Many homes have a gas pipe in the kitchen but no power outlet behind the cooker, or a mains supply that often fails. Their owners need a freestanding gas range with four top burners, an oven and a broiler that lights without mains power or matches. They want to see the food without opening the oven, slide dishes out safely, and keep boil-overs on top. Anything the owner has to replace must come out without tools. If the flame in the closed oven fails, its gas must shut off. The range must not tip when someone leans or steps on an open door.

It stands against a wall between kitchen cabinets. The maker is a sheet-steel appliance works with its own enamelling. Its presses take blanks up to 1,000 × 1,000 mm, and it has one assembly line.

| Need | Target or limit |
|---|---|
| Volume; factory cost | 20,000 a year; $250 |
| Cabinet opening (fixed) | 762 mm wide; counter 914 mm high, 635 mm deep |
| Gas (fixed) | natural gas, up to 3.5 kPa; 1/2-14 NPT, low at rear left |
| Wall to front of handles | 1,000 mm at most |
| Cooktop edge above counter | 40 mm at most |
| Oven | at least 110 litres; reaches 230 °C |
| Top burners | largest at least 2.5 kW; smallest at most 1.0 kW |
| Boil-over kept on top | 1.5 litres |
| Pot load | 150 N at any point of a pot support |
| Oven rack | 80 N in its middle, also when drawn out 250 mm |
| Open oven door | 250 N on its middle, or 150 N at its handle |
| Open broiler door | 120 N at its handle |
| Outer door glass | 70 °C at most, with the oven at 200 °C |
| Mass | 80 kg at most |

---

**What the brief loads and heats**

The hard cases are a person on an open door, a full rack drawn out, and an oven that must stay hot inside while its glass stays touchable. A 750 N person near the edge of the oven door stands about 520 mm ahead of the front feet and makes 390 Nm. With that door open, the centre of mass of the 880 N range lies only about 200 mm behind those feet, which returns 880 × 0.2 = 176 Nm. So a rear foot slides into a forked bracket screwed to the floor.

**1. Spend the depth on the oven**

The body is 750 mm wide, which leaves 6 mm a side. Insulation, hinges and door springs need 85 mm on each side, so the cavity is 580 mm wide. Above its floor it is 358 mm high and 601 mm deep: 125 litres. Behind it, a 170 mm bay takes the flue, regulator and gas pipes. A body flush with the 635 mm counter, with the same bay, would leave 416 mm of depth and 86 litres. Even 720 mm gives only 104 litres. I choose 820 mm and accept that the range stands forward of the counter.

**2. One burner between oven and broiler**

A second burner in the oven roof would broil at waist height, but needs its own orifice, pilot and flame safety. The cost target rules it out. One stainless tube lies 318 mm above the floor, under the oven floor and over the broiler pan. A spreader turns its heat toward the vents at the sides of the oven floor. The cook must bend down to broil.

**3. A welded box inside screwed panels**

A wrap-around outer shell needs a blank about 2,390 mm long, far beyond the press. Separate sides, rear panel and control panel fit it; a side takes about 930 × 840 mm. The cavity is 0.6 mm steel, spot welded to a 1.0 mm front frame and enamelled as one piece. Most outer panels are 0.8 mm. The mass limit keeps the sheet thin; folds and embossings stiffen it.

**4. Sparks from one cell**

Five piezo lighters would need no cell, but also five strikers. One D cell, one spark module and a switch on each tap light all five burners. The kick plate lifts 6 mm off its hooks to bare the cell, which comes out by hand. The oven thermostat has a thermocouple and safety valve. The top taps have none, to save cost.

**5. Gas along one pipe**

A regulator low at the rear left sets 1.0 kPa. A 16 × 2 mm steel pipe runs from it to five saddle-mounted taps. The 1.5 mm orifice passes 0.85 × 1.77 mm² × 53 m/s × 37 MJ/m³ = 2.9 kW; the 0.8 mm one passes 0.8 kW. Aluminium tubes of 8 × 1 mm feed the burners. The oven's 1.9 mm orifice passes 4.7 kW by the same sum. At that flow its long tube loses some 60 Pa; a 4 mm bore would lose at least five times that, over a quarter of the pressure.

**6. A top that holds a boil-over**

The cooktop is one drawn sheet with a well 26 mm deep. Each burner stands on a 6 mm boss, so about 0.30 m² × 6 mm = 1.8 litres collects before it reaches a hole. Two identical cast-iron grates stand in a shallow seat, one turned round. With 150 N on the tip of a spine, the stress halfway along is 150 × 59 / (8.5 × 9² / 6) = 77 MPa, close to its peak, against 150 MPa or more for common grey iron.

**7. Doors that carry load through a frame**

In each door, the hinge arms pass their load to two uprights welded between fixing strips, and these are welded to the skin. The 0.8 mm liner closes the door; the oven's also carries the panes. At 150 N on the oven handle, each arm presses its stop with about 150 × 396 / (2 × 80) = 370 N, before the door's own weight.

- **Oven:** two springs balance the door. Shut, each pulls about 34 N (67 mm of stretch at 0.5 N/mm) and holds the door on its seal. The door lifts off its arms for cleaning.
- **Broiler:** this door is lighter, so friction replaces springs. Disc springs in the pivots give about 2 × 890 N × 2 faces × 0.15 × 5 mm = 2.7 Nm. Magnets hold it shut.

**8. Three panes**

Three 4 mm panes with 7.5 mm gaps keep the outer glass cool; the inner two reflect heat. Each pane adds 1.0 kg, which I accept for the touch limit.

**9. Racks that stop before they fall**

Racks slide 300 mm, then square-cut stops meet the runners. Lifting frees them. Two 7 mm cross wires share 80 N: 40 × 565 / 4 / 33.7 = 168 MPa. A dish on three 4 mm bars bends each to at most 80 / 3 × 186 / 4 / 6.3 = 197 MPa. A 6 mm runner with 40 N at mid-span sees 240 MPa, so the wire is S355, which yields at about 250 MPa in a hot oven; the cross wires split that load, which leaves 160 MPa at most. Drawn out 250 mm, the rack's middle still lies 22 mm behind the runners' front ends.

**How the shop makes it**

- **Cooktop, door skins, side panels, pan, burner caps:** drawn or embossed in dies, with rounded corners and sloping walls. Holes in the cooktop are pierced after drawing.
- **Cavity, liners, rails, brackets:** blanked, pierced and folded. Bends have one inside radius per thickness, and weld flanges lap where electrodes reach. Hot pieces are enamelled, outer panels mostly powder coated, hidden ones galvanised.
- **Grates:** sand cast, with draft and one core under the fingers.
- **Burner cups and heads:** die cast aluminium; the cups are then drilled and tapped.
- **Orifice holder:** turned from brass hexagon.
- **Tubes, handles, racks:** bent; the racks are resistance welded and plated.
- **Knobs:** moulded in glass-filled PBT. **Bezels and badge:** die cast zinc.
- **Blankets:** die-cut glass-fibre felt.

**Bought parts**

Taps, thermostat, regulator, orifices, pilot, electrodes, spark module, cell holder, glass, door seals, magnets, disc springs, levelling feet, reducer ring, tube nuts and screws.

**Order of assembly**

1. Weld the cavity with frame, hinge posts and flue; enamel it.
2. Add rails, feet and base shield.
3. Fit the orifice holder from behind, the front baffle through the broiler opening and the oven burner through the oven opening.
4. Fit oven floor, runners, racks, pan and seals.
5. Build the doors on the bench, hang them and hook in the springs.
6. Add insulation, rear shield, regulator and sides.
7. Lower in the pipe with taps, tubes and burner cups; connect the oven tube and test for leaks.
8. Fit control panel, knobs, rear panel, then the cooktop with its backguard.
9. Add heads, caps, grates, cell and kick plate; pack the reducer ring.

**Check against the brief**

| Target | Verdict |
|---|---|
| 20,000 a year | not shown: tooling and processes are chosen for it, but press and line times must still be worked out |
| $250 | not costed, which must be done before release; the single oven burner, repeated parts and folded sheet serve it |
| Opening 762 mm | met: 750 mm |
| Gas connection | met: 1/2-14 NPT, 3.5 kPa regulator |
| Wall to handles 1,000 mm | met: about 897 mm with the floor bracket against the wall |
| Edge above counter 40 mm | met: 32 mm |
| Oven 110 litres | met: 125 litres |
| 230 °C | to be tested; a rough heat balance just reaches 260 °C |
| Burner outputs | met by calculation: 2.9 and 0.8 kW |
| Boil-over 1.5 litres | met: 1.8 litres |
| Pot load 150 N | met by calculation: about 80 MPa at the worst section |
| Rack 80 N | met by calculation, in and out |
| Door loads | to be tested; estimates are 333 N on the oven door's middle, 180 N at its handle and 150 N at the broiler's |
| Glass 70 °C | to be tested; estimate 60 °C |
| Food in view | not shown: the window is 400 × 190 mm, but there is no lamp; if a trial by kitchen light fails, one must be added |
| Oven flame failure | to be tested: the cooling thermocouple must let the safety valve shut |
| Mass 80 kg | **missed**: about 89.5 kg. Before release 9.5 kg must come out. Lighter grates and the oven's 15 litres to spare give only part of it, the rest has still to be found, and a lighter range pulls harder on the floor bracket |
| No tipping | to be tested: the bracket must hold the foot down with (390 − 176) / 0.668 = 320 N, and once the range is down to 80 kg with about (390 − 785 × 0.2) / 0.668 = 350 N; a 750 N person is beyond the door's own estimated strength and may bend it. Its hinges must then sag without letting go, to be proved before release with 750 N at the door's edge; stronger ones would add mass |

Weak spots that remain:

- The body stands about 200 mm forward of the counter, with the floor bracket against the wall.
- Pots under about 140 mm across can tip on the bare grates, so a cast-iron reducer ring, 150 mm across and bought to carry the same 150 N, is packed with every range. It lies on the fingers, whose tips end about 55 mm from the burner's middle; a collar underneath, 105 mm across, drops between them and keeps it from sliding off. Only a raised inner rim, 80 to 110 mm across, bears the pot, because between two fingers a load more than about 58 mm from the middle would tip the ring. The owner must remember to use it, and it adds a little cost and mass. So the hazard stays open: fingers that reach further in must be tried, or the buyer asked whether a loose ring will do.
- Springs 10 per cent weak or strong shift the angle from which the oven door sinks by itself between about 42 and 83 degrees.
- The broiler door has no balance spring and does not lift off.
- Changing a door spring means removing a side panel; changing the spark module means removing the rear panel.
- The flat cavity walls, oven floor and door liners may warp in the enamelling furnace; trial firings must show whether they need ribs.
- The oven burner mixes in plain tube, so its flame needs proving before release; if it is poor, the tube must get a venturi.

The 9.5 kg that must come out are still in the model, which has the full mass of about 89.5 kg. The reducer ring is packed loose and not drawn.

design.py (build123d, millimetres) builds the pieces and their assembly, and ends with product, the parts list, where each made piece names the folder of its shop programs. Its other words: bodies: what moves as one, the first standing still; joins: how the copies of a body hold; joints: a tree, each at 0 in the pose drawn; after: joints that move first; holds_by: the pair that keeps a setting, or hand, or load; lifts_off: kept on by its weight, or free to be pulled out; flexible: thin and springy; stops: copies that meet at the end of a range; springs: their two ends; cables: drawn only; order: each copy with the way it comes from, and how far; show: about six seconds of the product at work; comes_out: pulls right out; beside: lies by the product; carries: the load of its use; yearly: how many are made in a year; spec: the ratings, loads, sizes and flows of such a product; turn: leaves its place by turning; aside: pushed off its place meanwhile. Part 1 of 3:

FILE: design.py
"""Freestanding gas range: four top burners, oven, broiler and battery ignition."""
import math
from functools import cache
from itertools import pairwise

from build123d import *


# Sheet and screws; the inside radius of a bend is one thickness
THIN, SHEET, FRAME_T, CAP_T, BEAM_T, RAIL_T, HINGE_T = 0.6, 0.8, 1.0, 1.5, 1.5, 2.0, 2.5
LIP, NOTCH = 20, 2  # usual flange; how far a flange stops short of a corner
DRAWN_CORNER, DRAWN_EDGE = 6, 2.4  # corners and edges of drawn panels are rounded
TRIM = 0.1  # room at the trimmed rim of a drawn panel
CLEAR, PILOT, M4, GROMMET_HOLE = 4.5, 3.2, 4, 12  # holes for ST4.2 tapping screws, M4 screws and grommets
COLLAR = 0.9  # pilot holes in thin stampings are drawn so high

# Body: x = 0 in the middle, y = 0 on the front, z = 0 on the floor
HALF, DEPTH, SKIRT_Z, COUNTER_Z, TOP_Z = 375, 820, 18, 914, 946
KICK_Z, PANEL_Z, FRAME_Y, FRAME_TOP, SIDE_FLANGE = 77, 790, 48, 812, 20
EMBOSS_AT, EMBOSS, EMBOSS_H = (432, 440), (698, 712, 56), 4  # side panel: middle; length, height, corner
GUARD_Y, GUARD_KNEE, GUARD_TOP_Y, GUARD_TOP = 768, 964, 792, 1034
GUARD_SLOT, GUARD_SLOT_UP = (660, 16), 44
RAIL_X, RAIL_W, RAIL_H, RAIL_Y, FOOT_Y, FOOT_D = 332, 82, 18, (52, 816), (100, 768), 8
NUT_SPIGOT, FORK = 10.5, (10, 32)  # hole for a DIN 929 M8 weld nut; slot and mouth of the anti-tip bracket
HOOK_X, HOOK_W = 150, 30  # kick plate hooks
REAR_Z, LOUVRE, LOUVRES = 230, (70, 10, 4), [(x, 740 + 28 * i) for x in (-200, -110, 110, 200) for i in range(5)]
REAR_RIB, REAR_RIB_Z, REAR_RIB_PITCH = (24, 6, 2.4), 265, 85  # rear panel: width, corner, height; lowest row
REAR_ROWS = ([(220 * i, 190) for i in (-1, 0, 1)], [(s * x, length) for s in (1, -1) for x, length in ((110, 190), (275, 80))])  # middle and length
REAR_RIBS = [(x, REAR_RIB_Z + REAR_RIB_PITCH * i, length) for i in range(6) for x, length in REAR_ROWS[i % 2]]

# Cavity
OVEN_HALF, OVEN_Y, BACK_Y, BASE_Z, ROOF_Z = 290, FRAME_Y + FRAME_T, 650, 110, 730
OVEN_L, OVEN_MID = BACK_Y - OVEN_Y, (BACK_Y + OVEN_Y) / 2
OVEN_MOUTH, BROILER_MOUTH = (378, 726), (130, 255)
FLOOR_Z, LEDGE_L, WOOL, FELT = 372, 560, 25, 12
PAN, PAN_RIM, PAN_DEPTH, COVER, COVER_RIB, COVER_PITCH = (500, 440), 28, 32, (372, 332, 28), (190, 6, 2.4), 40
RACK, RACK_WIRE, BAR_WIRE, RACK_BARS, BAR_PITCH, CROSS_Y = (565, 560), 7, 4, 15, 35, 93
RACK_OUT, RACK_STOP_L = 300, 20  # a square-cut stop under each side wire meets the runner; lifted, the rack comes out
SET_DOWN = 0.05  # crossed wires sink into each other as they are welded
RUNNER_Z, RUNNER_GAP, RUNNER_L, RUNNER_WIRE, LADDER_Z = (450, 530, 610), 22, 510, 6, (420, 660)
PAN_Z, PAN_LADDER_Z = (160, 205), (146, 239)  # the same runners carry the broiler pan, at two heights
FLUE_X, FLUE_W, FLUE_DEEP, FLUE_L, FLUE_Z, FLUE_LEAN, FLUE_TOP = 140, 200, 40, 325, 645, 30, 960
SHIELD_HALF, SHIELD_Z, SHIELD_GAP = 305, (BASE_Z - LIP, 745), 2 * FELT
BAFFLE_HALF, BAFFLE_Z, BASE_SHIELD_Y, BASE_SHIELD_Z = 260, (262, 352), (60, 630), 70  # in front of the burner and under the cavity
AIR_INLET, AIR_INLET_Z, BURNER_WINDOW = (100, 20), 282, (124, 74)  # fresh air for the burner, through the back

# Doors: each is drawn about its pivot, which lies half a thickness inside the front and bottom faces
DOOR_T, OVEN_DOOR_Z, OVEN_DOOR_H, BROILER_DOOR_Z, BROILER_DOOR_H = 36, 318, 456, 88, 218
PIVOT = DOOR_T / 2
OVEN_DOOR, BROILER_DOOR = Pos(0, PIVOT, OVEN_DOOR_Z + PIVOT), Pos(0, PIVOT, BROILER_DOOR_Z + PIVOT)
WINDOW, WINDOW_Z, WINDOW_RECESS, RECESS_DEPTH = (400, 190, 18), 218, (426, 216, 30), 6
PANE, GLASS_T, PANE_PITCH, PACK_W = (440, 230), 4, 11.5, 31  # three panes, clamped to the liner
BEAD_W, BEAD_H, BEAD_LAP, RETAINER_L = 31.8, 13, 7, 220
LINER_X, LINER_EDGE, HINGE_NOTCH, HANDLE_HOLE, BADGE_HOLE = (-300, 0, 300), 11, (16, 42, 2), 6.6, 3.6
BADGE, BADGE_Z, BADGE_PEGS = (90, 28, 2.5), 60, (-30, 30)
HANDLE_D, HANDLE_WALL, HANDLE_OUT, HANDLE_BEND = 25, 1.5, 50, 38
OVEN_HANDLE, OVEN_HANDLE_Z, BROILER_HANDLE, BROILER_HANDLE_Z = 574, 396, 436, 150
BRACE = (32, 12, 165)  # behind each foot of a handle
ARM_X, PLAY, ARM_R, PIN_D, PIN_TAIL = RAIL_X, 0.3, (52, 77), 8, 6  # hinge
TONGUE_X = ARM_X - HINGE_T - PLAY
DISC_D, DISC_BORE, DISC_T, DISC_FREE, DISC_FITTED, THRUST_D = 23, 8.2, 0.9, 1.6, 1.1, 14  # friction in its hinges brakes the broiler door's fall
HINGE_SHOULDER, FRICTION_SHOULDER = HINGE_T + 2 * PLAY, PLAY + HINGE_T + DISC_FITTED
POST_X, POST_UP, POST_DEEP, STOP_Y = TONGUE_X - HINGE_T / 2, 230, 22, OVEN_Y + HINGE_T - PIVOT
LEG_Y, LEG_H, LEG_PLAY, POCKET_Z, POCKET_X = (-12, 16), 360, 0.5, (135, 370), ARM_X - 8.5  # the oven door slides onto its arms
POCKET_Y, TIE_W, TIE_TAB = (LEG_Y[0] - LEG_PLAY - BEAM_T + PIVOT) / 2, 26, 28  # pockets and brackets tie a door's fixing strips together
BRACKET_X, BRACKET_Z, ARM_BOLT = ARM_X - HINGE_T / 2, BROILER_DOOR_H / 2 - PIVOT, 36  # where the arms carry the broiler door
BRACKET_FOOT, BRACKET_KNEE, BRACKET_LUG = 324, 51, 10
LEVER_AT, LEVER_R, LEVER_L, LEVER_NOSE, LEVER_PIN, WAVE_T = (23.5, 90), 4.5, 46, 31, 3, 0.5  # locking lever
LOBE_Y, LOBE_Z, LEVER_X = LEVER_AT[0] + 5.5, LEVER_AT[1] + 5.5, HINGE_T / 2 + WAVE_T
SPRING_EYE, EYE_D, SPRING_Y, ANCHOR = (100, -66), 5, 175, 12
SPRING_D, SPRING_WIRE, SPRING_COILS, SPRING_FREE = 25, 2.4, 57, 175
SEAL_OUT, SEAL_D, SEAL_WALL, PEG_HOLE = 12, 13, 0.7, 4
MAGNET_X, MAGNET_Z, MAGNET_D, MAGNET_H, MAGNET_FLOOR = 200, 290, 28.6, 8.5, 2  # two hold the broiler door
BUMPER_Z, BUMPER_H = 758, FRAME_Y - DOOR_T - SHEET  # the springs pull the oven door against two bumpers

# Cooktop, grates and burners
TOP_HALF = HALF - 3.5  # its skirt stands on the flat of the sides' flanges
FIX_IN, FIX_L, FIX_HOLE = 10, 22, (11, 14)  # a fixing plate in each corner locates it
FIX_X, FIX_Y = TOP_HALF - SHEET - PLAY - FIX_IN, (2 + SHEET + PLAY + FIX_IN, DEPTH - SHEET - FIX_IN)
WELL_Y, SEAT, SEAT_DEPTH, WELL, WELL_DEPTH = 402, (708, 692, 56), 4, (668, 652, 40), 26
BOSS_H, BOSS_OUT, BOSS_SLOPE = 6, 16, 30  # each burner stands on a boss, above spills
BOSS_Z = TOP_Z - WELL_DEPTH + BOSS_H
GRATE, GRATE_BAR, GRATE_RIM, GRATE_H, GRATE_CORNER, GRATE_DRAFT = (346, 680), 15, 12, 46, 50, 2
FINGER_W, FINGER_TIP, FINGER_Y, FINGER_KNEE, FINGER_END, FINGER_GAP = 12, 9, 75, 95, (42, 35), 54
BURNER_X, BURNER_Y, LARGE, MEDIUM, SMALL = 175, 172, 82, 61, 33
BURNERS = [(BURNER_X, WELL_Y - BURNER_Y, LARGE), (-BURNER_X, WELL_Y - BURNER_Y, MEDIUM),
           (-BURNER_X, WELL_Y + BURNER_Y, MEDIUM), (BURNER_X, WELL_Y + BURNER_Y, SMALL)]
HEAD_FOOT, DECK_Z, HEAD_H, HEAD_WALL, PORT_W, PORT_PITCH, THROAT_Z, GATE_PAD = 2, 11, 23, 2.5, 1.6, 11, -12, 0.4
THROAT_D, PORT_IN, PORT_OUT = {LARGE: 12, MEDIUM: 11, SMALL: 6.5}, {LARGE: 4, MEDIUM: 4, SMALL: 2.5}, 7.5  # sized to the jets
KEY_D, KEY_IN, KEY_L = 4, 4, 5  # a peg lets a head seat only on a burner of its own size
CUP_R, CUP_RIM, CUP_FLOOR, CUP_H, CUP_EAR, CUP_FOOT, INLET_Z = 21, 4.8, 25, 43, 26, 14, -34
CUP_Z, SPARK_OUT = BOSS_Z - SHEET, 6.5

# Controls and gas
KNOB_X, KNOB_Z = [127 * i for i in range(-2, 3)], 858
KNOB_D, KNOB_SKIRT, KNOB_H, KNOB_GRIP, KNOB_WALL, KNOB_OUT = 56, 12, 31, 14, 2, 5
BEZEL_D, BEZEL_H, BEZEL_FLOOR, BEZEL_SCREW = 72, 7, 1.5, 16
STEM_D, STEM_FLAT, STEM_IN, PUSH = 6, 1.5, 28, 3  # 6 mm D stem of gas taps
CLIP_L, CLIP_T = 7, 0.4  # spring clip in the knob
VALVE_L, SADDLE_Y, SADDLE_DROP, CLAMP_SCREW = 70, 42, 25, 13
PIPE_D, PIPE_WALL, PIPE_BEND, PIPE_END = 16, 2, 40, 290  # manifold
REGULATOR_AT, REGULATOR, REGULATOR_SCREW = (-320, 715, 130), (56, 32, 60), 17  # in the open bay under the rear panel
NPT_D, NPT_PITCH, NPT_IN, INLET_L, SOCKET_Z = 21.3, 1.814, 11, 20, 11  # 1/2-14 NPT, drawn without its taper
TUBE_D, TUBE_WALL, TUBE_BEND, TUBE_IN = 8, 1, 28, 15.9
PORT_D, PORT_THREAD, PORT_DEPTH, BORE, JET_THREAD = 12, 9, 10.5, 6, 6  # M12x1 tube nuts, M6x0.75 orifices
OLIVE_D, OLIVE_ANGLE, SOCKET_D, SOCKET_DEPTH = 10, 60, 8.2, 16  # seat of the olive and socket of the tube
FIRE_D, FIRE_WALL, FIRE_Z, FIRE_Y, FIRE_FLAT, FIRE_SCREW = 25, 1, 318, (82, 632), 42, 14  # oven burner
FIRE_PORTS, FIRE_PORT_D, AIR_AT, AIR_PITCH, AIR_D = range(81, 365, 9), 2.5, 517, 20, 16  # from the front end
CARRY_PORTS, CARRY_D = [(z, 22.5 * i) for z in (FIRE_PORTS[0], FIRE_PORTS[-1]) for i in range(-3, 4)], 1.6  # lead the flame over the top
SHUTTER_L, SHUTTER_WRAP, SHUTTER_SLOT = 44, 270, (78, 92)  # slot: first angle and arc
NOSE_D, NOSE_L, NECK_D, NECK_L, NECK_PITCH, HOLDER_AF, HOLDER_L = 22, 12, 24, 16, 1.5, 27, 34  # orifice holder
PILOT_AT, PILOT_L, PILOT_HOLE = (-34, FIRE_Y[0] + FIRE_PORTS[-1] + 45, FIRE_Z), 45, 22
BULB_AT, BULB_OUT, MODULE_AT, CELL_AT = (-150, BACK_Y, 690), 10, (290, DEPTH, 560), (250, FRAME_Y, 49)

X, Y, Z = Vector(1, 0, 0), Vector(0, 1, 0), Vector(0, 0, 1)
SIDES, LOW, HIGH = (1, -1), (Align.CENTER, Align.CENTER, Align.MIN), (Align.CENTER, Align.CENTER, Align.MAX)
HANDS = ((1, "right"), (-1, "left"))
RAIL_Z = SKIRT_Z + SHEET
BEAM_Z = CUP_Z - CUP_H
PIPE_Y, PIPE_Z = SHEET + SADDLE_Y, KNOB_Z - SADDLE_DROP
OUTLET_Y = SHEET + VALVE_L
DRILL_POINT = math.tan(math.radians(31))
OLIVE_Z = PORT_DEPTH + (PORT_D - 1 - OLIVE_D) / 2 * DRILL_POINT
OLIVE_END = OLIVE_Z + (OLIVE_D - SOCKET_D) / 2 / math.tan(math.radians(OLIVE_ANGLE / 2))


def facing(out, points):
    """Places at the points, with their z along out."""
    return [Location(Plane(p, z_dir=out)) for p in points]


def door_screws(height):
    return facing(Y, [(x, PIVOT + SHEET, z - PIVOT) for x in LINER_X for z in (LINER_EDGE, height - LINER_EDGE)])


def arm_screws(s=1):
    return facing(-s * X, [(s * (BRACKET_X - BEAM_T), 0, BRACKET_Z + z) for z in (-ARM_BOLT, ARM_BOLT)])


BADGE_HOLES = facing(Y, [(x, -PIVOT, BADGE_Z) for x in BADGE_PEGS])
TONGUE_HOLES = [(OVEN_Y + POST_DEEP / 2 - PIVOT, z) for z in (-11, 11)]
MAGNETS, BUMPERS = (facing(-Y, [(s * MAGNET_X, FRAME_Y, z) for s in SIDES]) for z in (MAGNET_Z, BUMPER_Z))
RETAINERS = [Pos(0, 0, WINDOW_Z) * Rot(0, 90 * i, 0) * Pos(0, 0, PANE[1 - i % 2] / 2 + BEAD_H - BEAD_LAP) for i in range(4)]
RETAINER_HOLES = facing(Y, [(s * (RETAINER_L / 2 - 30), PIVOT + SHEET, 11) for s in SIDES])
RETAINER_SCREWS = [place * hole for place in RETAINERS for hole in RETAINER_HOLES]
TAPPING = {  # where the tapping screws bear
    "anchor": facing(Z, [(s * RAIL_X + ANCHOR, SPRING_Y, RAIL_Z + 2 * RAIL_T) for s in SIDES]),
    "side foot": facing(-Z, [(s * (RAIL_X + 30), y, SKIRT_Z) for s in SIDES for y in (200, 450, 660, 730)]),
    "panel low": facing(Y, [(x, OVEN_Y, PANEL_Z + 11) for x in (-190, 190)]),
    "panel top": facing(Z, [(s * FIX_X, FIX_Y[0], COUNTER_Z + BEAM_T) for s in SIDES]),
    "cup foot": facing(-Z, [(x, y + CUP_FOOT, BEAM_Z - BEAM_T) for x, y, _ in BURNERS]),
    "cup": facing(Z, [(x + s * CUP_EAR, y, BOSS_Z) for x, y, _ in BURNERS for s in SIDES]),
    "guard": facing(-Z, [(x, GUARD_Y + 11, TOP_Z - SHEET) for x in (-300, 0, 300)]),
    "cover top": facing(Y, [(s * 300, DEPTH + THIN, GUARD_TOP - 12) for s in SIDES]),
    "cover low": facing(Y, [(s * (FIX_X - FIX_HOLE[0]), DEPTH + THIN, COUNTER_Z + FIX_HOLE[1]) for s in SIDES]),
    "baffle": facing(-Y, [(s * (BAFFLE_HALF + 14), FRAME_Y, 298) for s in SIDES]),
    "bulb": facing(-Y, [Vector(BULB_AT) + (0, -THIN, -14)]),
    "retainer": [OVEN_DOOR * p for p in RETAINER_SCREWS],
    **{f"{hand} base": facing(-s * X, [(s * (RAIL_X - RAIL_W / 2 - THIN), y, RAIL_Z + 11) for y in (120, 590)]) for s, hand in HANDS},
    "cell": facing(-Y, [Vector(CELL_AT) + (s * 42, -2, 0) for s in SIDES]),
    "magnet": [place * Pos(0, 0, HINGE_T + MAGNET_FLOOR) for place in MAGNETS],
    "burner": facing(Z, [(0, FIRE_Y[0] + FIRE_SCREW, FIRE_Z + FIRE_WALL)]),
    "shutter": facing(Z, [(0, FIRE_Y[0] + AIR_AT, FIRE_Z + FIRE_D / 2 + SHEET)]),
    "spreader": facing(Z, [(s * 138, OVEN_MID + k * 180, FLOOR_Z + THIN) for s in SIDES for k in SIDES]),
    "oven liner": [OVEN_DOOR * p for p in door_screws(OVEN_DOOR_H)],
    "broiler liner": [BROILER_DOOR * p for p in door_screws(BROILER_DOOR_H)],
    **{f"{hand} {name}": facing(-s * X, [(s * (OVEN_HALF - RAIL_T), OVEN_MID + k * RUNNER_L / 2, z) for k in SIDES for z in heights])
       for name, heights in (("ladder", LADDER_Z), ("pan ladder", PAN_LADDER_Z)) for s, hand in HANDS}}
METRIC = {  # where the M4x8 screws bear
    "bezel": facing(-Y, [(x + s * BEZEL_SCREW, -BEZEL_FLOOR, KNOB_Z) for x in KNOB_X for s in SIDES]),
    "saddle": facing(-Z, [(x, PIPE_Y + s * CLAMP_SCREW, PIPE_Z - PIPE_D / 2 - RAIL_T) for x in KNOB_X for s in SIDES]),
    "regulator": facing(-X, [Vector(REGULATOR_AT) + (-REGULATOR[0] / 2 - HINGE_T, 0, s * REGULATOR_SCREW) for s in SIDES]),
    "regulator foot": facing(-Z, [(-RAIL_X, REGULATOR_AT[1] + s * REGULATOR_SCREW, RAIL_Z) for s in SIDES]),
    "front rail": facing(-Z, [(s * RAIL_X, OVEN_Y + 13, RAIL_Z) for s in SIDES]),
    "rear rail": facing(-Z, [(s * RAIL_X, BACK_Y + 13, RAIL_Z) for s in SIDES]),
    "side front": facing(-Y, [(s * (HALF - 10), FRAME_Y, PANEL_Z - 11) for s in SIDES]),
    **{f"{hand} rear": facing(Y, [(s * (HALF - 12), DEPTH + THIN, z) for z in (260, 480, 880)]) for s, hand in HANDS},
    "beam": facing(Z, [(s * (HALF - 12), WELL_Y + k * BURNER_Y, COUNTER_Z + BEAM_T) for s in SIDES for k in SIDES]),
    "shield": facing(Y, [(s * (SHIELD_HALF + 17), BACK_Y + 2 * THIN, z) for s in SIDES for z in (200, 700)]),
    "fixing plate": facing(Z, [(s * FIX_X, FIX_Y[1], COUNTER_Z + BEAM_T) for s in SIDES]),
    "module": facing(Y, [Vector(MODULE_AT) + (s * 42, THIN, 0) for s in SIDES]),
    "pilot": facing(-Y, [Vector(PILOT_AT) + (-24, -2, s * 10) for s in SIDES]),
    **{f"{hand} arm": [BROILER_DOOR * p for p in arm_screws(s)] for s, hand in HANDS}}
HINGE_SCREWS = {  # where the M4x10 screws bear
    f"{hand} hinge": [door * p for door in (OVEN_DOOR, BROILER_DOOR) for p in facing(s * X, [(s * (TONGUE_X + HINGE_T / 2), y, z) for y, z in TONGUE_HOLES])]
    for s, hand in HANDS}
SCREWS = TAPPING | METRIC | HINGE_SCREWS
GRIPS = {  # what lies between a screw's head and its nut
    "front rail": RAIL_T + FRAME_T, "rear rail": RAIL_T + THIN, "side front": FRAME_T + SHEET, "right rear": THIN + SHEET, "left rear": THIN + SHEET,
    "beam": BEAM_T + SHEET, "fixing plate": BEAM_T + SHEET, "shield": 2 * THIN, "module": THIN + 2, "pilot": 2 + BEAM_T,
    "regulator foot": RAIL_T + HINGE_T, "right arm": BEAM_T + HINGE_T, "left arm": BEAM_T + HINGE_T}
ELECTRODES = [Pos(x, y + r + SPARK_OUT, BOSS_Z) for x, y, r in BURNERS]
WIRE_HOLE = facing(-Y, [Vector(CELL_AT) - 70 * X])
CAPILLARY_HOLE = Vector(BULB_AT) - 90 * X
KEY_HOLES = [Pos(x, y - r + KEY_IN, BOSS_Z) for x, y, r in BURNERS]


def at(*groups):
    return [place for group in groups for place in SCREWS[group]]


def handle_ends(span, z, y):
    return facing(Y, [(s * span / 2, y - PIVOT, z) for s in SIDES])


def seal_pegs(*mouths):
    return [(s * (OVEN_HALF + SEAL_OUT), z) for low, high in mouths for s in SIDES for z in (low + 15, high - 15)]


# ---------------------------------------------------------------- features

def pierce(places, d):
    with Locations(*places):
        Cylinder(d / 2, 10, mode=Mode.SUBTRACT)


def draw_holes(places, under, t):
    """Pilot holes with collars, in sheet of thickness t that lies so far under the screws' heads."""
    with Locations(*[place * Pos(0, 0, -under) for place in places]):
        Cylinder((PILOT + t) / 2, t + COLLAR, align=HIGH)
    pierce(places, PILOT)


def block(xs, ys, zs, mode=Mode.ADD):
    with Locations((min(xs), min(ys), min(zs))):
        Box(*(abs(b - a) for a, b in (xs, ys, zs)), align=Align.MIN, mode=mode)


def rod(start, way, d, length, mode=Mode.ADD):
    with Locations(*facing(way, [start])):
        Cylinder(d / 2, length, align=LOW, mode=mode)


def slab(plane, sketch, start, end):
    """The sketch on the plane, extruded between two coordinates of the third axis."""
    sign = math.copysign(1, plane.z_dir.dot(X + Y + Z))
    with BuildPart() as part:
        with BuildSketch(plane.offset(sign * start)):
            add(sketch)
        extrude(amount=end - start, dir=sign * plane.z_dir)
    return part.part


def outline(points, corner=0):
    with BuildSketch() as sketch:
        with BuildLine():
            Polyline(*points, close=True)
        make_face()
        if corner:
            fillet(sketch.vertices(), corner)
    return sketch.sketch


def rounded(length, width, corner, middle=(0, 0)):
    with BuildSketch() as sketch:
        with Locations(middle):
            RectangleRounded(length, width, corner)
    return sketch.sketch

def beside(line, offsets):
    """The line moved to its left, by one offset at each point."""
    points = [Vector(p) for p in line]
    left = [Z.cross(b - a).normalized() for a, b in pairwise(points)]
    return [p + (a + b) * d / (1 + a.dot(b)) for p, d, a, b in zip(points, offsets, left[:1] + left, left + left[-1:])]


def bent_section(line, t, r):
    """Sheet of thickness t on the left of the line, with bends of inside radius r."""
    near, far = [Vector(p) for p in line], beside(line, [t] * len(line))
    with BuildSketch() as sketch:
        add(outline(near + far[::-1]))
        for a, b, c, d in zip(near, near[1:], near[2:], far[1:]):
            outer, inner = (b, d) if (b - a).cross(c - b).Z > 0 else (d, b)
            fillet(sketch.vertices().sort_by_distance(outer)[0], r + t)
            fillet(sketch.vertices().sort_by_distance(inner)[0], r)
    return sketch.sketch


def fold(plane, line, start, end, t=SHEET):
    return slab(plane, bent_section(line, t, t), start, end)

def tray(length, width, middle, inset):
    """All that lies inside a drawn tray, inset under its outer face, which is at z = 0."""
    with BuildPart() as part:
        with BuildSketch(Plane.XY.offset(-inset)):
            add(rounded(length - 2 * inset, width - 2 * inset, DRAWN_CORNER - inset, middle))
        extrude(amount=inset - 50)
        fillet(part.edges().group_by(Axis.Z)[-1], DRAWN_EDGE - inset)
    return part.part


def sink(body, z, size, depth, slope, radius, inset, t=SHEET):
    """Sinks a well into the face at z of a drawn shape, which lies inset under the sheet's upper face."""
    grow = inset * math.tan(math.radians(90 - slope) / 2)
    with BuildPart() as part:
        add(body)
        with BuildSketch(Plane.XY.offset(z - inset)):
            RectangleRounded(size[0] + 2 * grow, size[1] + 2 * grow, size[2] + grow)
        extrude(amount=-depth, taper=slope, mode=Mode.SUBTRACT)
        walls = part.faces(Select.LAST).filter_by(lambda f: 0.1 < f.normal_at().Z < 0.9)
        rims = walls.edges().filter_by(Plane.XY).group_by(Axis.Z)
        fillet(rims[-1], radius + t - inset)
        fillet(rims[0], radius + inset)
    return part.part


def turned(points):
    with BuildPart() as part:
        with BuildSketch(Plane.XZ):
            add(outline(points))
        revolve(axis=Axis.Z)
    return part.part


def bent_bar(points, radius, d, wall=0):
    with BuildPart() as part:
        with BuildLine() as path:
            FilletPolyline(*points, radius=radius)
        with BuildSketch(Plane(points[0], z_dir=Vector(points[1]) - Vector(points[0]))):
            Circle(d / 2)
            if wall:
                Circle(d / 2 - wall, mode=Mode.SUBTRACT)
        sweep(path=path.wire())
    return part.part


def pinched_end(d, wall, length):
    """A tube's end pressed shut: the tip at z = 0, flat across y, round again 1.2 d behind the flat."""
    width = math.pi * (d - wall) / 2 + wall
    with BuildPart() as part:
        Box(width, 2 * wall, length, align=LOW)
        for inset, mode in ((0, Mode.ADD), (wall, Mode.SUBTRACT)):
            for k in range(5):
                thick = 2 * wall + (d - 2 * wall) * k / 4
                with BuildSketch(Plane.XY.offset(length + 1.2 * d * k / 4)):
                    wide, high = width + (d - width) * k / 4 - 2 * inset, max(thick - 2 * inset, 0.02)
                    SlotOverall(max(wide, high + 0.02), high)
            loft(ruled=True, mode=mode)
    return part.part


def port(depth):
    """The room of a port for an M12x1 tube nut, from z = 0 down: thread, the olive's cone, the tube's socket and the bore behind it."""
    core, socket, r = (PORT_D - 1) / 2, SOCKET_D / 2, BORE / 2
    return turned([(0, 1), (PORT_D / 2, 1), (PORT_D / 2, -PORT_THREAD), (core, -PORT_THREAD), (core, -PORT_DEPTH), (OLIVE_D / 2, -OLIVE_Z), (socket, -OLIVE_END),
                   (socket, -SOCKET_DEPTH), (r, -SOCKET_DEPTH - (socket - r) * DRILL_POINT), (r, -depth), (0, -depth - r * DRILL_POINT)])


# ---------------------------------------------------------------- body; its panels share the body's origin

SIDE_FACE = Plane((HALF, *EMBOSS_AT), Y, X)


@cache
def side_form(inset):
    """All that lies inside the right side's outer face (inset 0) or its inner face."""
    with BuildPart() as part:
        block((HALF - 40, HALF - inset), (-30, DEPTH - inset), (SKIRT_Z + inset, COUNTER_Z - inset))
        block((HALF - 40, HALF), (-30, OVEN_Y + inset), (KICK_Z + 2 - inset, PANEL_Z - 2 + inset), Mode.SUBTRACT)
        rim = part.edges().group_by(Axis.X)[-1]
        fillet(rim.filter_by(lambda e: e.length > 200), DRAWN_EDGE - inset)
    return SIDE_FACE * sink(SIDE_FACE.to_local_coords(part.part), 0, EMBOSS, EMBOSS_H, 45, 2.4, inset)


SIDE_HOLES = at("side front", "right rear", "left rear", "beam", "side foot", "panel top", "fixing plate")


def make_right_side():
    with BuildPart() as part:
        add(side_form(0))
        add(side_form(SHEET), mode=Mode.SUBTRACT)
        block((HALF - SIDE_FLANGE, HALF), (0, DEPTH), (SKIRT_Z, COUNTER_Z), Mode.INTERSECT)
        with BuildSketch(Plane.YZ):  # the notch for the doors, and reliefs at the ends of the flanges
            add(outline([(0, KICK_Z), (OVEN_Y + 4, KICK_Z), (OVEN_Y + 4, KICK_Z + 4), (OVEN_Y - 1, KICK_Z + 4),
                         (OVEN_Y - 1, PANEL_Z - 4), (OVEN_Y + 4, PANEL_Z - 4), (OVEN_Y + 4, PANEL_Z), (0, PANEL_Z)]))
            with Locations((DEPTH, SKIRT_Z), (DEPTH, COUNTER_Z)):
                Rectangle(7, 7)
        extrude(amount=HALF, mode=Mode.SUBTRACT)
        pierce(SIDE_HOLES, CLEAR)
    return part.part


def make_left_side():
    return mirror(make_right_side(), Plane.YZ)


def make_front_frame():
    half, foot = HALF - 3, RAIL_Z + RAIL_T
    with BuildPart() as part:
        add(fold(Plane.YZ, [(FRAME_Y + LIP, FRAME_TOP), (FRAME_Y, FRAME_TOP), (FRAME_Y, foot + 3)], -half, half, FRAME_T))
        for s in SIDES:
            add(fold(Plane.YZ, [(FRAME_Y, KICK_Z), (FRAME_Y, foot), (FRAME_Y + 25, foot)], s * RAIL_X - 30, s * RAIL_X + 30, FRAME_T))
        with BuildSketch(Plane.XZ.offset(-FRAME_Y)):
            for low, high in (OVEN_MOUTH, BROILER_MOUTH):
                add(rounded(2 * OVEN_HALF, high - low, 10, (0, (low + high) / 2)))
            for s in SIDES:  # slots for the hinges and for the kick plate's hooks
                for door, below in ((OVEN_DOOR, 77), (BROILER_DOOR, 52)):
                    add(rounded(8, 74 + below, 2, (s * (ARM_X + TONGUE_X) / 2, door.position.Z + (74 - below) / 2)))
                add(rounded(HOOK_W + 2, 8, 1, (s * HOOK_X, KICK_Z + 3)))
            with Locations(*seal_pegs(OVEN_MOUTH, BROILER_MOUTH)):
                Circle(PEG_HOLE / 2)
        extrude(amount=-FRAME_T, mode=Mode.SUBTRACT)
        pierce(at("cell") + MAGNETS, PILOT)
        pierce(BUMPERS, PEG_HOLE)
        pierce(at("front rail", "side front", "panel low", "baffle"), CLEAR)
        pierce(WIRE_HOLE, GROMMET_HOLE)
    return part.part


def make_foot_rail():
    half = RAIL_W / 2
    with BuildPart() as part:
        add(fold(Plane.XZ, [(-half, RAIL_H), (-half, 0), (half, 0), (half, RAIL_H)], *RAIL_Y, RAIL_T))
        block((5 - half, half - 5), (4, RAIL_Y[0]), (0, RAIL_T))  # the kick plate stands on this toe
        pierce([(0, y, 0) for y in FOOT_Y], NUT_SPIGOT)
        pierce([(0, p.position.Y, 0) for p in at("front rail", "rear rail", "regulator foot")], CLEAR)
        pierce([Pos(-math.copysign(RAIL_X, p.position.X), 0, -RAIL_Z) * p for p in at("right base", "left base")], PILOT)
        pierce([(p.position.X - math.copysign(RAIL_X, p.position.X), p.position.Y, 0) for p in at("side foot", "anchor")], PILOT)
    return part.part


def louvre(plane):
    """A hood on the plane, open toward its -y."""
    length, width, h = LOUVRE
    with BuildPart() as part:
        with BuildSketch(Plane.XZ.offset(width / 2)):
            Trapezoid(length, h, 45, align=(Align.CENTER, Align.MIN))
        extrude(amount=-width)
        split(bisect_by=Plane((0, width / 2, 0), z_dir=(0, h, width)), keep=Keep.BOTTOM)
    return plane * part.part


def make_rear_panel():  # staggered ribs stiffen it under the louvres; open below, for air and for the gas connection
    width, corner, h = REAR_RIB
    with BuildPart() as part:
        block((3 - HALF, HALF - 3), (DEPTH, DEPTH + THIN), (REAR_Z, COUNTER_Z - 2))
        for y, mode in ((DEPTH + THIN, Mode.ADD), (DEPTH, Mode.SUBTRACT)):
            with BuildSketch(Plane((0, y, 0), -X, Y)):
                add([rounded(length + 2 * h, width + 2 * h, corner + h, (x, z)) for x, z, length in REAR_RIBS])
            extrude(amount=h, taper=45, mode=mode)
        add([louvre(Plane((x, DEPTH + THIN, z), -X, Y)) for x, z in LOUVRES])
        add([louvre(Plane((x, DEPTH, z), -X, Y)) for x, z in LOUVRES], mode=Mode.SUBTRACT)
        pierce(at("right rear", "left rear", "module"), CLEAR)
    return part.part


def make_control_panel():
    with BuildPart() as part:
        add(fold(Plane.YZ, [(0, COUNTER_Z - 4), (0, PANEL_Z), (FRAME_Y, PANEL_Z), (FRAME_Y, PANEL_Z + LIP)], 1 - HALF, HALF - 1))
        add(fold(Plane.YZ, [(24, COUNTER_Z - SHEET), (0, COUNTER_Z - SHEET), (0, KNOB_Z)], 2.6 - HALF, HALF - 2.6))
        pierce(facing(Y, [(x, 0, KNOB_Z) for x in KNOB_X]), 10)
        pierce(at("bezel"), CLEAR)
        draw_holes(at("panel low"), FRAME_T, SHEET)
        draw_holes(at("panel top"), BEAM_T + SHEET, SHEET)
    return part.part


def make_kick_plate():
    hook = OVEN_Y + 1 + 2 * SHEET
    with BuildPart() as part:
        add(fold(Plane.YZ, [(FRAME_Y - 0.5, KICK_Z), (0, KICK_Z), (0, RAIL_Z + RAIL_T), (FRAME_Y - 2, RAIL_Z + RAIL_T)], 1 - HALF, HALF - 1))
        for s in SIDES:  # lifted by 6 mm, it unhooks and bares the cell
            add(fold(Plane.YZ, [(hook, KICK_Z - 6), (hook, KICK_Z), (LIP, KICK_Z)], s * HOOK_X - HOOK_W / 2, s * HOOK_X + HOOK_W / 2))
    return part.part


def make_backguard():
    knee, top = Vector(0, GUARD_Y, GUARD_KNEE), Vector(0, GUARD_TOP_Y, GUARD_TOP)
    up, half, inset = (top - knee).normalized(), TOP_HALF - NOTCH, NOTCH + 0.2
    with BuildPart() as part:
        add(fold(Plane.YZ, [(DEPTH, GUARD_TOP - LIP), (DEPTH, GUARD_TOP), (top.Y, top.Z), (knee.Y, knee.Z), (GUARD_Y, TOP_Z), (GUARD_Y + LIP, TOP_Z)], -half, half))
        for width, back, mode in ((FLUE_W / 2 + 5, LIP, Mode.SUBTRACT), (FLUE_W / 2 + 4, SHEET, Mode.ADD)):  # the foot leaves room for the flue
            block((FLUE_X - width, FLUE_X + width), (GUARD_Y, GUARD_Y + back), (TOP_Z, TOP_Z + 3), mode)
        add(fold(Plane(knee, X, up), [(-TOP_HALF, 8), (-TOP_HALF, 0), (TOP_HALF, 0), (TOP_HALF, 8)], NOTCH, (top - knee).length - 5))
        end = outline([(GUARD_Y + inset, TOP_Z), (DEPTH, TOP_Z), (DEPTH, GUARD_TOP), (top.Y + inset, top.Z), (knee.Y + inset, knee.Z)])
        add([slab(Plane.YZ, end, x, x + SHEET) for x in (-TOP_HALF, TOP_HALF - SHEET)])
        with BuildSketch(Plane(knee + up * GUARD_SLOT_UP, X, X.cross(up))):
            SlotOverall(*GUARD_SLOT)
        extrude(amount=2, both=True, mode=Mode.SUBTRACT)
        draw_holes(at("guard"), SHEET, SHEET)
        draw_holes(at("cover top"), THIN, SHEET)
    return part.part


def make_backguard_cover():
    with BuildPart() as part:
        block((1 - TOP_HALF, TOP_HALF - 1), (DEPTH, DEPTH + THIN), (COUNTER_Z + 2, GUARD_TOP - 2))
        pierce(at("cover low", "cover top"), CLEAR)
    return part.part


def make_fixing_plate():  # on a side's top flange, inside a corner of the cooktop; the rear ones take its screws
    along, up = FIX_HOLE
    with BuildPart() as part:
        block((2 * BEAM_T - FIX_IN, FIX_L), (2 * BEAM_T - FIX_IN, FIX_L), (0, BEAM_T))
        for plane in (Plane.XZ, Plane.YZ):
            add(fold(plane, [(-FIX_IN, up + 10), (-FIX_IN, 0), (0, 0)], 0, FIX_L, BEAM_T))
        pierce([(0, 0, 0)], CLEAR)
        pierce(facing(X, [(-FIX_IN, along, up)]) + facing(Y, [(along, -FIX_IN, up)]), PILOT)
    return part.part


def make_base_shield():  # keeps the heat off the floor and the cell's wires; air passes its ends
    half, foot = RAIL_X - RAIL_W / 2, RAIL_Z + 4
    with BuildPart() as part:
        add(fold(Plane.XZ, [(half, foot), (half, BASE_SHIELD_Z), (-half, BASE_SHIELD_Z), (-half, foot)], *BASE_SHIELD_Y, THIN))
        pierce(at("right base", "left base"), CLEAR)
    return part.part


def make_anti_tip_bracket():  # screwed to the floor; the left rear foot slides under its flared fork
    slot, mouth, tip = FORK[0] / 2, FORK[1] / 2, -26
    with BuildPart() as part:
        add(fold(Plane.YZ, [(tip, 13), (24, 13), (24, 0), (66, 0)], -38, 38, HINGE_T))
        with BuildSketch():
            SlotCenterPoint((0, tip), (0, 0), 2 * slot)
            add(outline([(-mouth, tip), (mouth, tip), (slot, -8), (-slot, -8)]))
        extrude(amount=20, mode=Mode.SUBTRACT)
        pierce([(s * 22, 38, 0) for s in SIDES], 5.5)
    return part.part


# ---------------------------------------------------------------- cavity: spot welded, then enamelled

def make_cavity_side():
    with BuildPart() as part:
        add(fold(Plane.XY, [(LIP, OVEN_L / 2), (0, OVEN_L / 2), (0, -OVEN_L / 2), (LIP, -OVEN_L / 2)], BASE_Z - LIP, ROOF_Z - 1, THIN))
        draw_holes(facing(-X, [(0, s * RUNNER_L / 2, z) for s in SIDES for z in LADDER_Z + PAN_LADDER_Z]), 0, THIN)
        pegs = {z for _, z in seal_pegs(OVEN_MOUTH, BROILER_MOUTH)}  # room for the barbs of the door seals
        pierce(facing(Y, [(SEAL_OUT, s * OVEN_L / 2, z) for s in SIDES for z in pegs]), PEG_HOLE + 3)
    return part.part


def make_cavity_roof():
    half, ends = OVEN_HALF + 2 * THIN, OVEN_L / 2
    with BuildPart() as part:
        add(fold(Plane.XZ, [(half, -LIP), (half, THIN), (-half, THIN), (-half, -LIP)], NOTCH - ends, ends - NOTCH, THIN))
        add(fold(Plane.YZ, [(-ends, LIP), (-ends, 0), (ends, 0), (ends, LIP)], NOTCH - half, half - NOTCH, THIN))
    return part.part


def make_cavity_base():
    half, ends = OVEN_HALF, OVEN_L / 2
    with BuildPart() as part:
        add(fold(Plane.XZ, [(half, -LIP), (half, 0), (-half, 0), (-half, -LIP)], NOTCH - ends, ends - NOTCH, THIN))
        add(fold(Plane.YZ, [(ends, -LIP), (ends, 0), (-ends, 0), (-ends, -LIP)], NOTCH - half, half - NOTCH, THIN))
        with BuildSketch():
            with GridLocations(120, 440, 4, 2):  # air for the burner
                SlotOverall(80, 20)
        extrude(amount=-THIN, mode=Mode.SUBTRACT)
    return part.part


def make_cavity_back():
    half, leg, foot, top = RAIL_X + 14, RAIL_X - 32, RAIL_Z + RAIL_T, ROOF_Z + 30
    with BuildPart() as part:
        block((-half, half), (BACK_Y, BACK_Y + THIN), (KICK_Z, top))
        for s in SIDES:
            add(fold(Plane.YZ, [(BACK_Y, top), (BACK_Y, foot), (BACK_Y + 25, foot)], *sorted((s * leg, s * half)), THIN))
        add(slab(Plane.XZ, rounded(FLUE_W - 14, 60, 8, (FLUE_X, FLUE_Z + FLUE_DEEP)), BACK_Y, DEPTH), mode=Mode.SUBTRACT)
        add(slab(Plane.XZ, rounded(*AIR_INLET, 8, (0, AIR_INLET_Z)), BACK_Y, DEPTH), mode=Mode.SUBTRACT)
        pierce(facing(Y, [(0, BACK_Y, FIRE_Z)]), NECK_D + 0.5)
        pierce(facing(Y, [(PILOT_AT[0], BACK_Y, FIRE_Z)]), PILOT_HOLE)
        pierce(facing(Y, [CAPILLARY_HOLE]), GROMMET_HOLE)
        pierce(at("rear rail", "shield"), CLEAR)
        draw_holes(at("bulb"), THIN, THIN)
    return part.part


def make_ledge():
    with BuildPart() as part:
        add(fold(Plane.XZ, [(0, -LIP), (0, 0), (-22, 0)], -LEDGE_L / 2, LEDGE_L / 2, FRAME_T))
    return part.part


def felt_cover(half, y, gap, heights):
    """A shallow box with two feet, which holds felt against the wall at y."""
    low, high = heights
    add(fold(Plane.XY, [(-half - 24, y), (-half, y), (-half, y + gap), (half, y + gap), (half, y), (half + 24, y)], low + NOTCH, high - NOTCH, THIN))
    add(fold(Plane.YZ, [(y + 1, high), (y + gap, high), (y + gap, low), (y + 1, low)], NOTCH - half, half - NOTCH, THIN))


def make_front_baffle():
    with BuildPart() as part:
        felt_cover(BAFFLE_HALF, OVEN_Y, FELT, BAFFLE_Z)
        draw_holes(at("baffle"), FRAME_T, THIN)
    return part.part


def make_front_blanket():
    with BuildPart() as part:
        block((-BAFFLE_HALF, BAFFLE_HALF), (OVEN_Y, OVEN_Y + FELT), BAFFLE_Z)
    return part.part


BRACKET_Y = OVEN_Y + FELT + THIN


def make_burner_bracket():
    with BuildPart() as part:
        add(fold(Plane.YZ, [(44, 0), (0, 0), (0, -30)], -20, 20, BEAM_T))
        pierce([(0, FIRE_Y[0] + FIRE_SCREW - BRACKET_Y, 0)], PILOT)
    return part.part


FLUE_WAY = Vector(0, math.sin(math.radians(FLUE_LEAN)), math.cos(math.radians(FLUE_LEAN)))
FLUE_OUT, FLUE_KNEE = X.cross(FLUE_WAY), FLUE_WAY * FLUE_L
NECK_Y, NECK_TOP = FLUE_KNEE.Y - FLUE_DEEP, FLUE_TOP - FLUE_Z  # the upright neck, which passes through the cooktop


def make_flue():
    half, side, knee = FLUE_W / 2, FLUE_DEEP + 16, FLUE_KNEE
    root = FLUE_WAY * (FLUE_L - 10) + FLUE_OUT * NOTCH
    neck = outline([(root.Y, root.Z), (knee.Y, knee.Z + 2 * NOTCH), (knee.Y, NECK_TOP), (NECK_Y, NECK_TOP), (NECK_Y, root.Z)])
    with BuildPart() as part:
        add(fold(Plane((0, 0, 0), -X, FLUE_WAY), [(-half, side), (-half, 0), (half, 0), (half, side)], 10, FLUE_L - 3, THIN))
        block((-half, half), (-60, NOTCH), (0, FLUE_L), Mode.SUBTRACT)
        block((-half, half), (0, NECK_Y), (TOP_Z - FLUE_Z - 5, NECK_TOP), Mode.SUBTRACT)
        add([slab(Plane.YZ, neck, x, x + THIN) for x in (-half, half - THIN)])
        floor = [(THIN, -22), (THIN, THIN * math.tan(math.radians(90 - FLUE_LEAN))), (knee.Y, knee.Z), (knee.Y, NECK_TOP)]
        add(fold(Plane.YZ, floor, 2 * THIN - half, half - 2 * THIN, THIN))
        add(fold(Plane.XY, [(half - THIN, 8), (half - THIN, 0), (half + LIP, 0)], 30, 90, THIN))
        add(fold(Plane.XY, [(-half - LIP, 0), (THIN - half, 0), (THIN - half, 8)], 30, 90, THIN))
    return part.part


def make_flue_lid():
    half, low = FLUE_W / 2 - THIN, FLUE_DEEP / math.tan(math.radians(FLUE_LEAN))
    start = FLUE_OUT * FLUE_DEEP + FLUE_WAY * (low + 4)
    knee = start + FLUE_WAY * ((NECK_Y + THIN - start.Y) / FLUE_WAY.Y)
    with BuildPart() as part:
        add(fold(Plane((0, 0, 0), -X, FLUE_WAY), [(-half, FLUE_DEEP + 16), (-half, FLUE_DEEP), (half, FLUE_DEEP), (half, FLUE_DEEP + 16)], low + 4, FLUE_L - 25, THIN))
        block((-half, half), (-60, 0.5), (0, FLUE_L), Mode.SUBTRACT)
        add(fold(Plane.YZ, [(start.Y, start.Z), (knee.Y, knee.Z), (knee.Y, NECK_TOP)], 2 * THIN - half, half - 2 * THIN, THIN))
    return part.part


def rear_openings():
    """For the flue; for the burner's air, fitting and leads; and for the thermostat's bulb and its grommet."""
    block((FLUE_X - FLUE_W / 2 - 24, FLUE_X + FLUE_W / 2 + 24), (BACK_Y, DEPTH), (FLUE_Z - 26, TOP_Z), Mode.SUBTRACT)
    add(slab(Plane.XZ, rounded(*BURNER_WINDOW, 10, (0, FIRE_Z - 13)), BACK_Y, DEPTH), mode=Mode.SUBTRACT)
    rod(CAPILLARY_HOLE, Y, GROMMET_HOLE + 8, 2 * SHIELD_GAP, Mode.SUBTRACT)


def make_rear_shield():
    with BuildPart() as part:
        felt_cover(SHIELD_HALF, BACK_Y + THIN, SHIELD_GAP, SHIELD_Z)
        rear_openings()
        pierce(at("shield"), CLEAR)
    return part.part


def make_rear_blanket():  # needled glass-fibre felt, in two layers
    with BuildPart() as part:
        block((-SHIELD_HALF, SHIELD_HALF), (BACK_Y + THIN, BACK_Y + THIN + FELT), SHIELD_Z)
        rear_openings()
        rod(at("bulb")[0].position, Y, 18, 2 * FELT, Mode.SUBTRACT)
    return part.part


def make_oven_floor():
    ends = OVEN_L / 2 - 2
    with BuildPart() as part:
        block((3 - OVEN_HALF, OVEN_HALF - 3), (NOTCH - ends, ends - NOTCH), (0, THIN))
        add(fold(Plane.YZ, [(ends, -16), (ends, THIN), (-ends, THIN), (-ends, -16)], 26 - OVEN_HALF, OVEN_HALF - 26, THIN))
        with BuildSketch():
            with GridLocations(2 * OVEN_HALF - 90, 170, 2, 3):  # side vents
                SlotOverall(140, 18, rotation=90)
        extrude(amount=THIN, mode=Mode.SUBTRACT)
        pierce([Pos(0, -OVEN_MID, -FLOOR_Z) * p for p in at("spreader")], CLEAR)
    return part.part


def make_flame_spreader():
    with BuildPart() as part:
        add(fold(Plane.XZ, [(150, 0), (126, 0), (110, -16), (0, -26), (-110, -16), (-126, 0), (-150, 0)], -230, 230))
        draw_holes([Pos(0, -OVEN_MID, -FLOOR_Z) * p for p in at("spreader")], THIN, SHEET)
    return part.part

def pan_form(inset):
    """All that lies under the broiler pan's upper face (inset 0) or its lower face."""
    with BuildPart() as part:
        block((-PAN[0] / 2 - 30, PAN[0] / 2 + 30), (-PAN[1] / 2 - 30, PAN[1] / 2 + 30), (-PAN_DEPTH - 20, THIN - inset))
    return sink(part.part, THIN, (PAN[0] - 2 * PAN_RIM, PAN[1] - 2 * PAN_RIM, 50), PAN_DEPTH, 20, 6, inset, THIN)


def make_broiler_pan():  # it hangs by its rim in a wire carrier
    with BuildPart() as part:
        add(pan_form(0))
        add(pan_form(THIN), mode=Mode.SUBTRACT)
        add(slab(Plane.XY, rounded(*PAN, 50), -PAN_DEPTH - 5, 5), mode=Mode.INTERSECT)
    return part.part


COVER_ROWS = ([(0, COVER_RIB[0])], [(s * 100, 130) for s in SIDES])  # middle and length of the ribs
COVER_RIBS = [(x, COVER_PITCH * (i - 3), length) for i in range(7) for x, length in COVER_ROWS[i % 2]]

def make_grease_cover():  # the food lies on staggered ribs; the fat drains between them
    (length, width, h), (_, rib_w, rib_h) = COVER, COVER_RIB
    with BuildPart() as part:
        add(fold(Plane.XZ, [(length / 2, 0), (length / 2, h), (-length / 2, h), (-length / 2, 0)], -width / 2, width / 2))
        for down, mode in ((0, Mode.ADD), (SHEET, Mode.SUBTRACT)):
            with BuildSketch(Plane.XY.offset(h - down)):
                add([rounded(rib_l + 2 * rib_h, rib_w + 2 * rib_h, 2 + rib_h, (x, y)) for x, y, rib_l in COVER_RIBS])
            extrude(amount=rib_h, taper=45, mode=mode)
        with BuildSketch(Plane.XY.offset(h)):
            with GridLocations(165, COVER_PITCH, 2, 8):
                SlotOverall(140, 6)
        extrude(amount=-SHEET, mode=Mode.SUBTRACT)
    return part.part


def ladder_strip(heights):
    with BuildPart() as part:
        add(slab(Plane.YZ, rounded(LIP, heights[1] - heights[0] + LIP, 4, (0, sum(heights) / 2)), -RAIL_T, 0))
        pierce(facing(X, [(0, 0, z) for z in heights]), CLEAR)
    return part.part


def make_ladder_strip():
    return ladder_strip(LADDER_Z)


def make_pan_ladder_strip():
    return ladder_strip(PAN_LADDER_Z)


RUNNER_PATH = [(0, -RUNNER_L / 2, 0), (-20, -RUNNER_L / 2, 0), (-20, RUNNER_L / 2, 0), (0, RUNNER_L / 2, 0)]
RACK_PATH = [(0.1, RACK[1] / 2, 0), *[(s * RACK[0] / 2, k * s * RACK[1] / 2, 0) for s in SIDES for k in SIDES], (-0.1, RACK[1] / 2, 0)]
RUNNER_BEND, RACK_BEND = 1.5 * RUNNER_WIRE, 1.5 * RACK_WIRE
BAR_L, CROSS_L = RACK[1] + RACK_WIRE, RACK[0] - RACK_WIRE


def make_rack_runner():
    return bent_bar(RUNNER_PATH, RUNNER_BEND, RUNNER_WIRE)


def make_rack_frame():  # its ends are butt welded at the back; the weld is drawn as a gap
    return bent_bar(RACK_PATH, RACK_BEND, RACK_WIRE)


def straight_wire(d, length):
    with BuildPart() as part:
        Cylinder(d / 2, length, rotation=(90, 0, 0))
    return part.part


def make_rack_bar():
    return straight_wire(BAR_WIRE, BAR_L)


def make_rack_cross_wire():
    return straight_wire(RACK_WIRE, CROSS_L)


def make_rack_stop():
    return straight_wire(RUNNER_WIRE, RACK_STOP_L)


# ---------------------------------------------------------------- doors

DOOR_FACE = Plane((0, -PIVOT, WINDOW_Z), X, -Y)
HINGE_NOTCHES = [(s * (ARM_X + TONGUE_X) / 2, 8) for s in SIDES]


@cache
def skin_form(height, inset):
    """All that lies inside a door skin's outer face (inset 0) or its inner face."""
    form = tray(2 * HALF, height, (0, height / 2 - PIVOT - WINDOW_Z), inset)
    return DOOR_FACE * (sink(form, 0, WINDOW_RECESS, RECESS_DEPTH, 45, 2.4, inset) if height == OVEN_DOOR_H else form)


def door_skin(height, handle):
    with BuildPart() as part:
        add(skin_form(height, 0))
        add(skin_form(height, SHEET), mode=Mode.SUBTRACT)
        split(bisect_by=Plane.XZ.offset(TRIM - PIVOT))
        for middle in HINGE_NOTCHES:
            add(slab(Plane.XY, rounded(*HINGE_NOTCH, middle), -PIVOT, 0), mode=Mode.SUBTRACT)
        pierce(handle, HANDLE_HOLE)
    return part.part


def make_oven_door_skin():
    with BuildPart() as part:
        add(door_skin(OVEN_DOOR_H, handle_ends(OVEN_HANDLE, OVEN_HANDLE_Z, 0)))
        add(slab(Plane.XZ, rounded(*WINDOW, (0, WINDOW_Z)), -PIVOT, 0), mode=Mode.SUBTRACT)
        pierce(BADGE_HOLES, BADGE_HOLE)
    return part.part


def make_broiler_door_skin():
    return door_skin(BROILER_DOOR_H, handle_ends(BROILER_HANDLE, BROILER_HANDLE_Z, 0))


def make_fixing_strip():  # spot welded inside the skin's top and bottom walls; the liner is screwed to it
    with BuildPart() as part:
        add(fold(Plane.YZ, [(PIVOT - 12, SHEET), (PIVOT, SHEET), (PIVOT, LIP), (6 - PIVOT, LIP)], LINER_X[0] - LIP, LINER_X[-1] + LIP))
        draw_holes(facing(Y, [(x, PIVOT, LINER_EDGE) for x in LINER_X]), 0, SHEET)
    return part.part


def make_handle_brace():  # spot welded inside the skin; the handle's screw goes through both
    width, deep, length = BRACE
    with BuildPart() as part:
        add(fold(Plane.XY, [(-width / 2, deep), (-width / 2, 0), (width / 2, 0), (width / 2, deep)], LIP - length, LIP, BEAM_T))
        pierce(facing(Y, [(0, 0, 0)]), HANDLE_HOLE)
    return part.part


def door_liner(height, slot_top):
    half = HALF - 2 * SHEET
    with BuildPart() as part:
        block((NOTCH - half, half - NOTCH), (PIVOT, PIVOT + SHEET), (1 - PIVOT, height - PIVOT - 1))
        add(fold(Plane.XY, [(half, -12), (half, PIVOT + SHEET), (-half, PIVOT + SHEET), (-half, -12)], 7 - PIVOT, height - PIVOT - 7))
        for x, _ in HINGE_NOTCHES:
            add(slab(Plane.XZ, rounded(8, 2 * slot_top, 1, (x, 0)), 0, DOOR_T), mode=Mode.SUBTRACT)
        pierce(door_screws(height), CLEAR)
    return part.part


def make_oven_door_liner():  # it stands on the lobes of the hinge arms, at the ends of its slots
    with BuildPart() as part:
        add(door_liner(OVEN_DOOR_H, LOBE_Z))
        add(slab(Plane.XZ, rounded(*WINDOW, (0, WINDOW_Z)), 0, DOOR_T), mode=Mode.SUBTRACT)
        for s in SIDES:  # the locking levers hook in here
            add(slab(Plane.XZ, rounded(6, 11, 1, (s * ARM_X + LEVER_X + BEAM_T / 2, LEVER_AT[1] + LEVER_NOSE + 4)), 0, DOOR_T), mode=Mode.SUBTRACT)
        pierce(RETAINER_SCREWS, CLEAR)
    return part.part


def make_broiler_door_liner():
    return door_liner(BROILER_DOOR_H, ARM_R[1] + 3)


def make_hinge_pocket():  # its tabs are spot welded to the oven door's fixing strips; a hinge arm's leg slides into it
    half, low, high = PIVOT - POCKET_Y, LIP - PIVOT, OVEN_DOOR_H - PIVOT - LIP
    with BuildPart() as part:
        add(fold(Plane.XZ, [(-TIE_TAB, low), (BEAM_T, low), (BEAM_T, high), (-TIE_TAB, high)], -TIE_W / 2, TIE_W / 2, BEAM_T))
        add(fold(Plane.XY, [(16, half), (0, half), (0, -half), (16, -half)], *POCKET_Z, BEAM_T))
    return part.part


def make_hinge_bracket():  # its tabs are spot welded to the broiler door's fixing strips; its ends lean clear of the hinge's tongue
    half, inner, front = BROILER_DOOR_H / 2 - LIP, BRACKET_X - BEAM_T, -TIE_W / 2 - 2 * BEAM_T
    end = [(BRACKET_X, BRACKET_KNEE), (BRACKET_FOOT, half), (POCKET_X - TIE_TAB, half)]
    with BuildPart() as part:
        add(fold(Plane.XZ, [(x, -z) for x, z in reversed(end)] + end, -TIE_W / 2, TIE_W / 2, BEAM_T))
        add(fold(Plane.XY, [(inner, 0), (inner, front), (inner + 10, front)], -BRACKET_LUG / 2, BRACKET_LUG / 2, BEAM_T))
        pierce([Pos(0, 0, -BRACKET_Z) * p for p in arm_screws()], CLEAR)
    return part.part


def door_blanket(half, height):  # needled glass-fibre felt, in three layers
    block((-half, half), (SHEET - PIVOT, SHEET - PIVOT + FELT), (LIP - PIVOT, height - PIVOT - LIP))
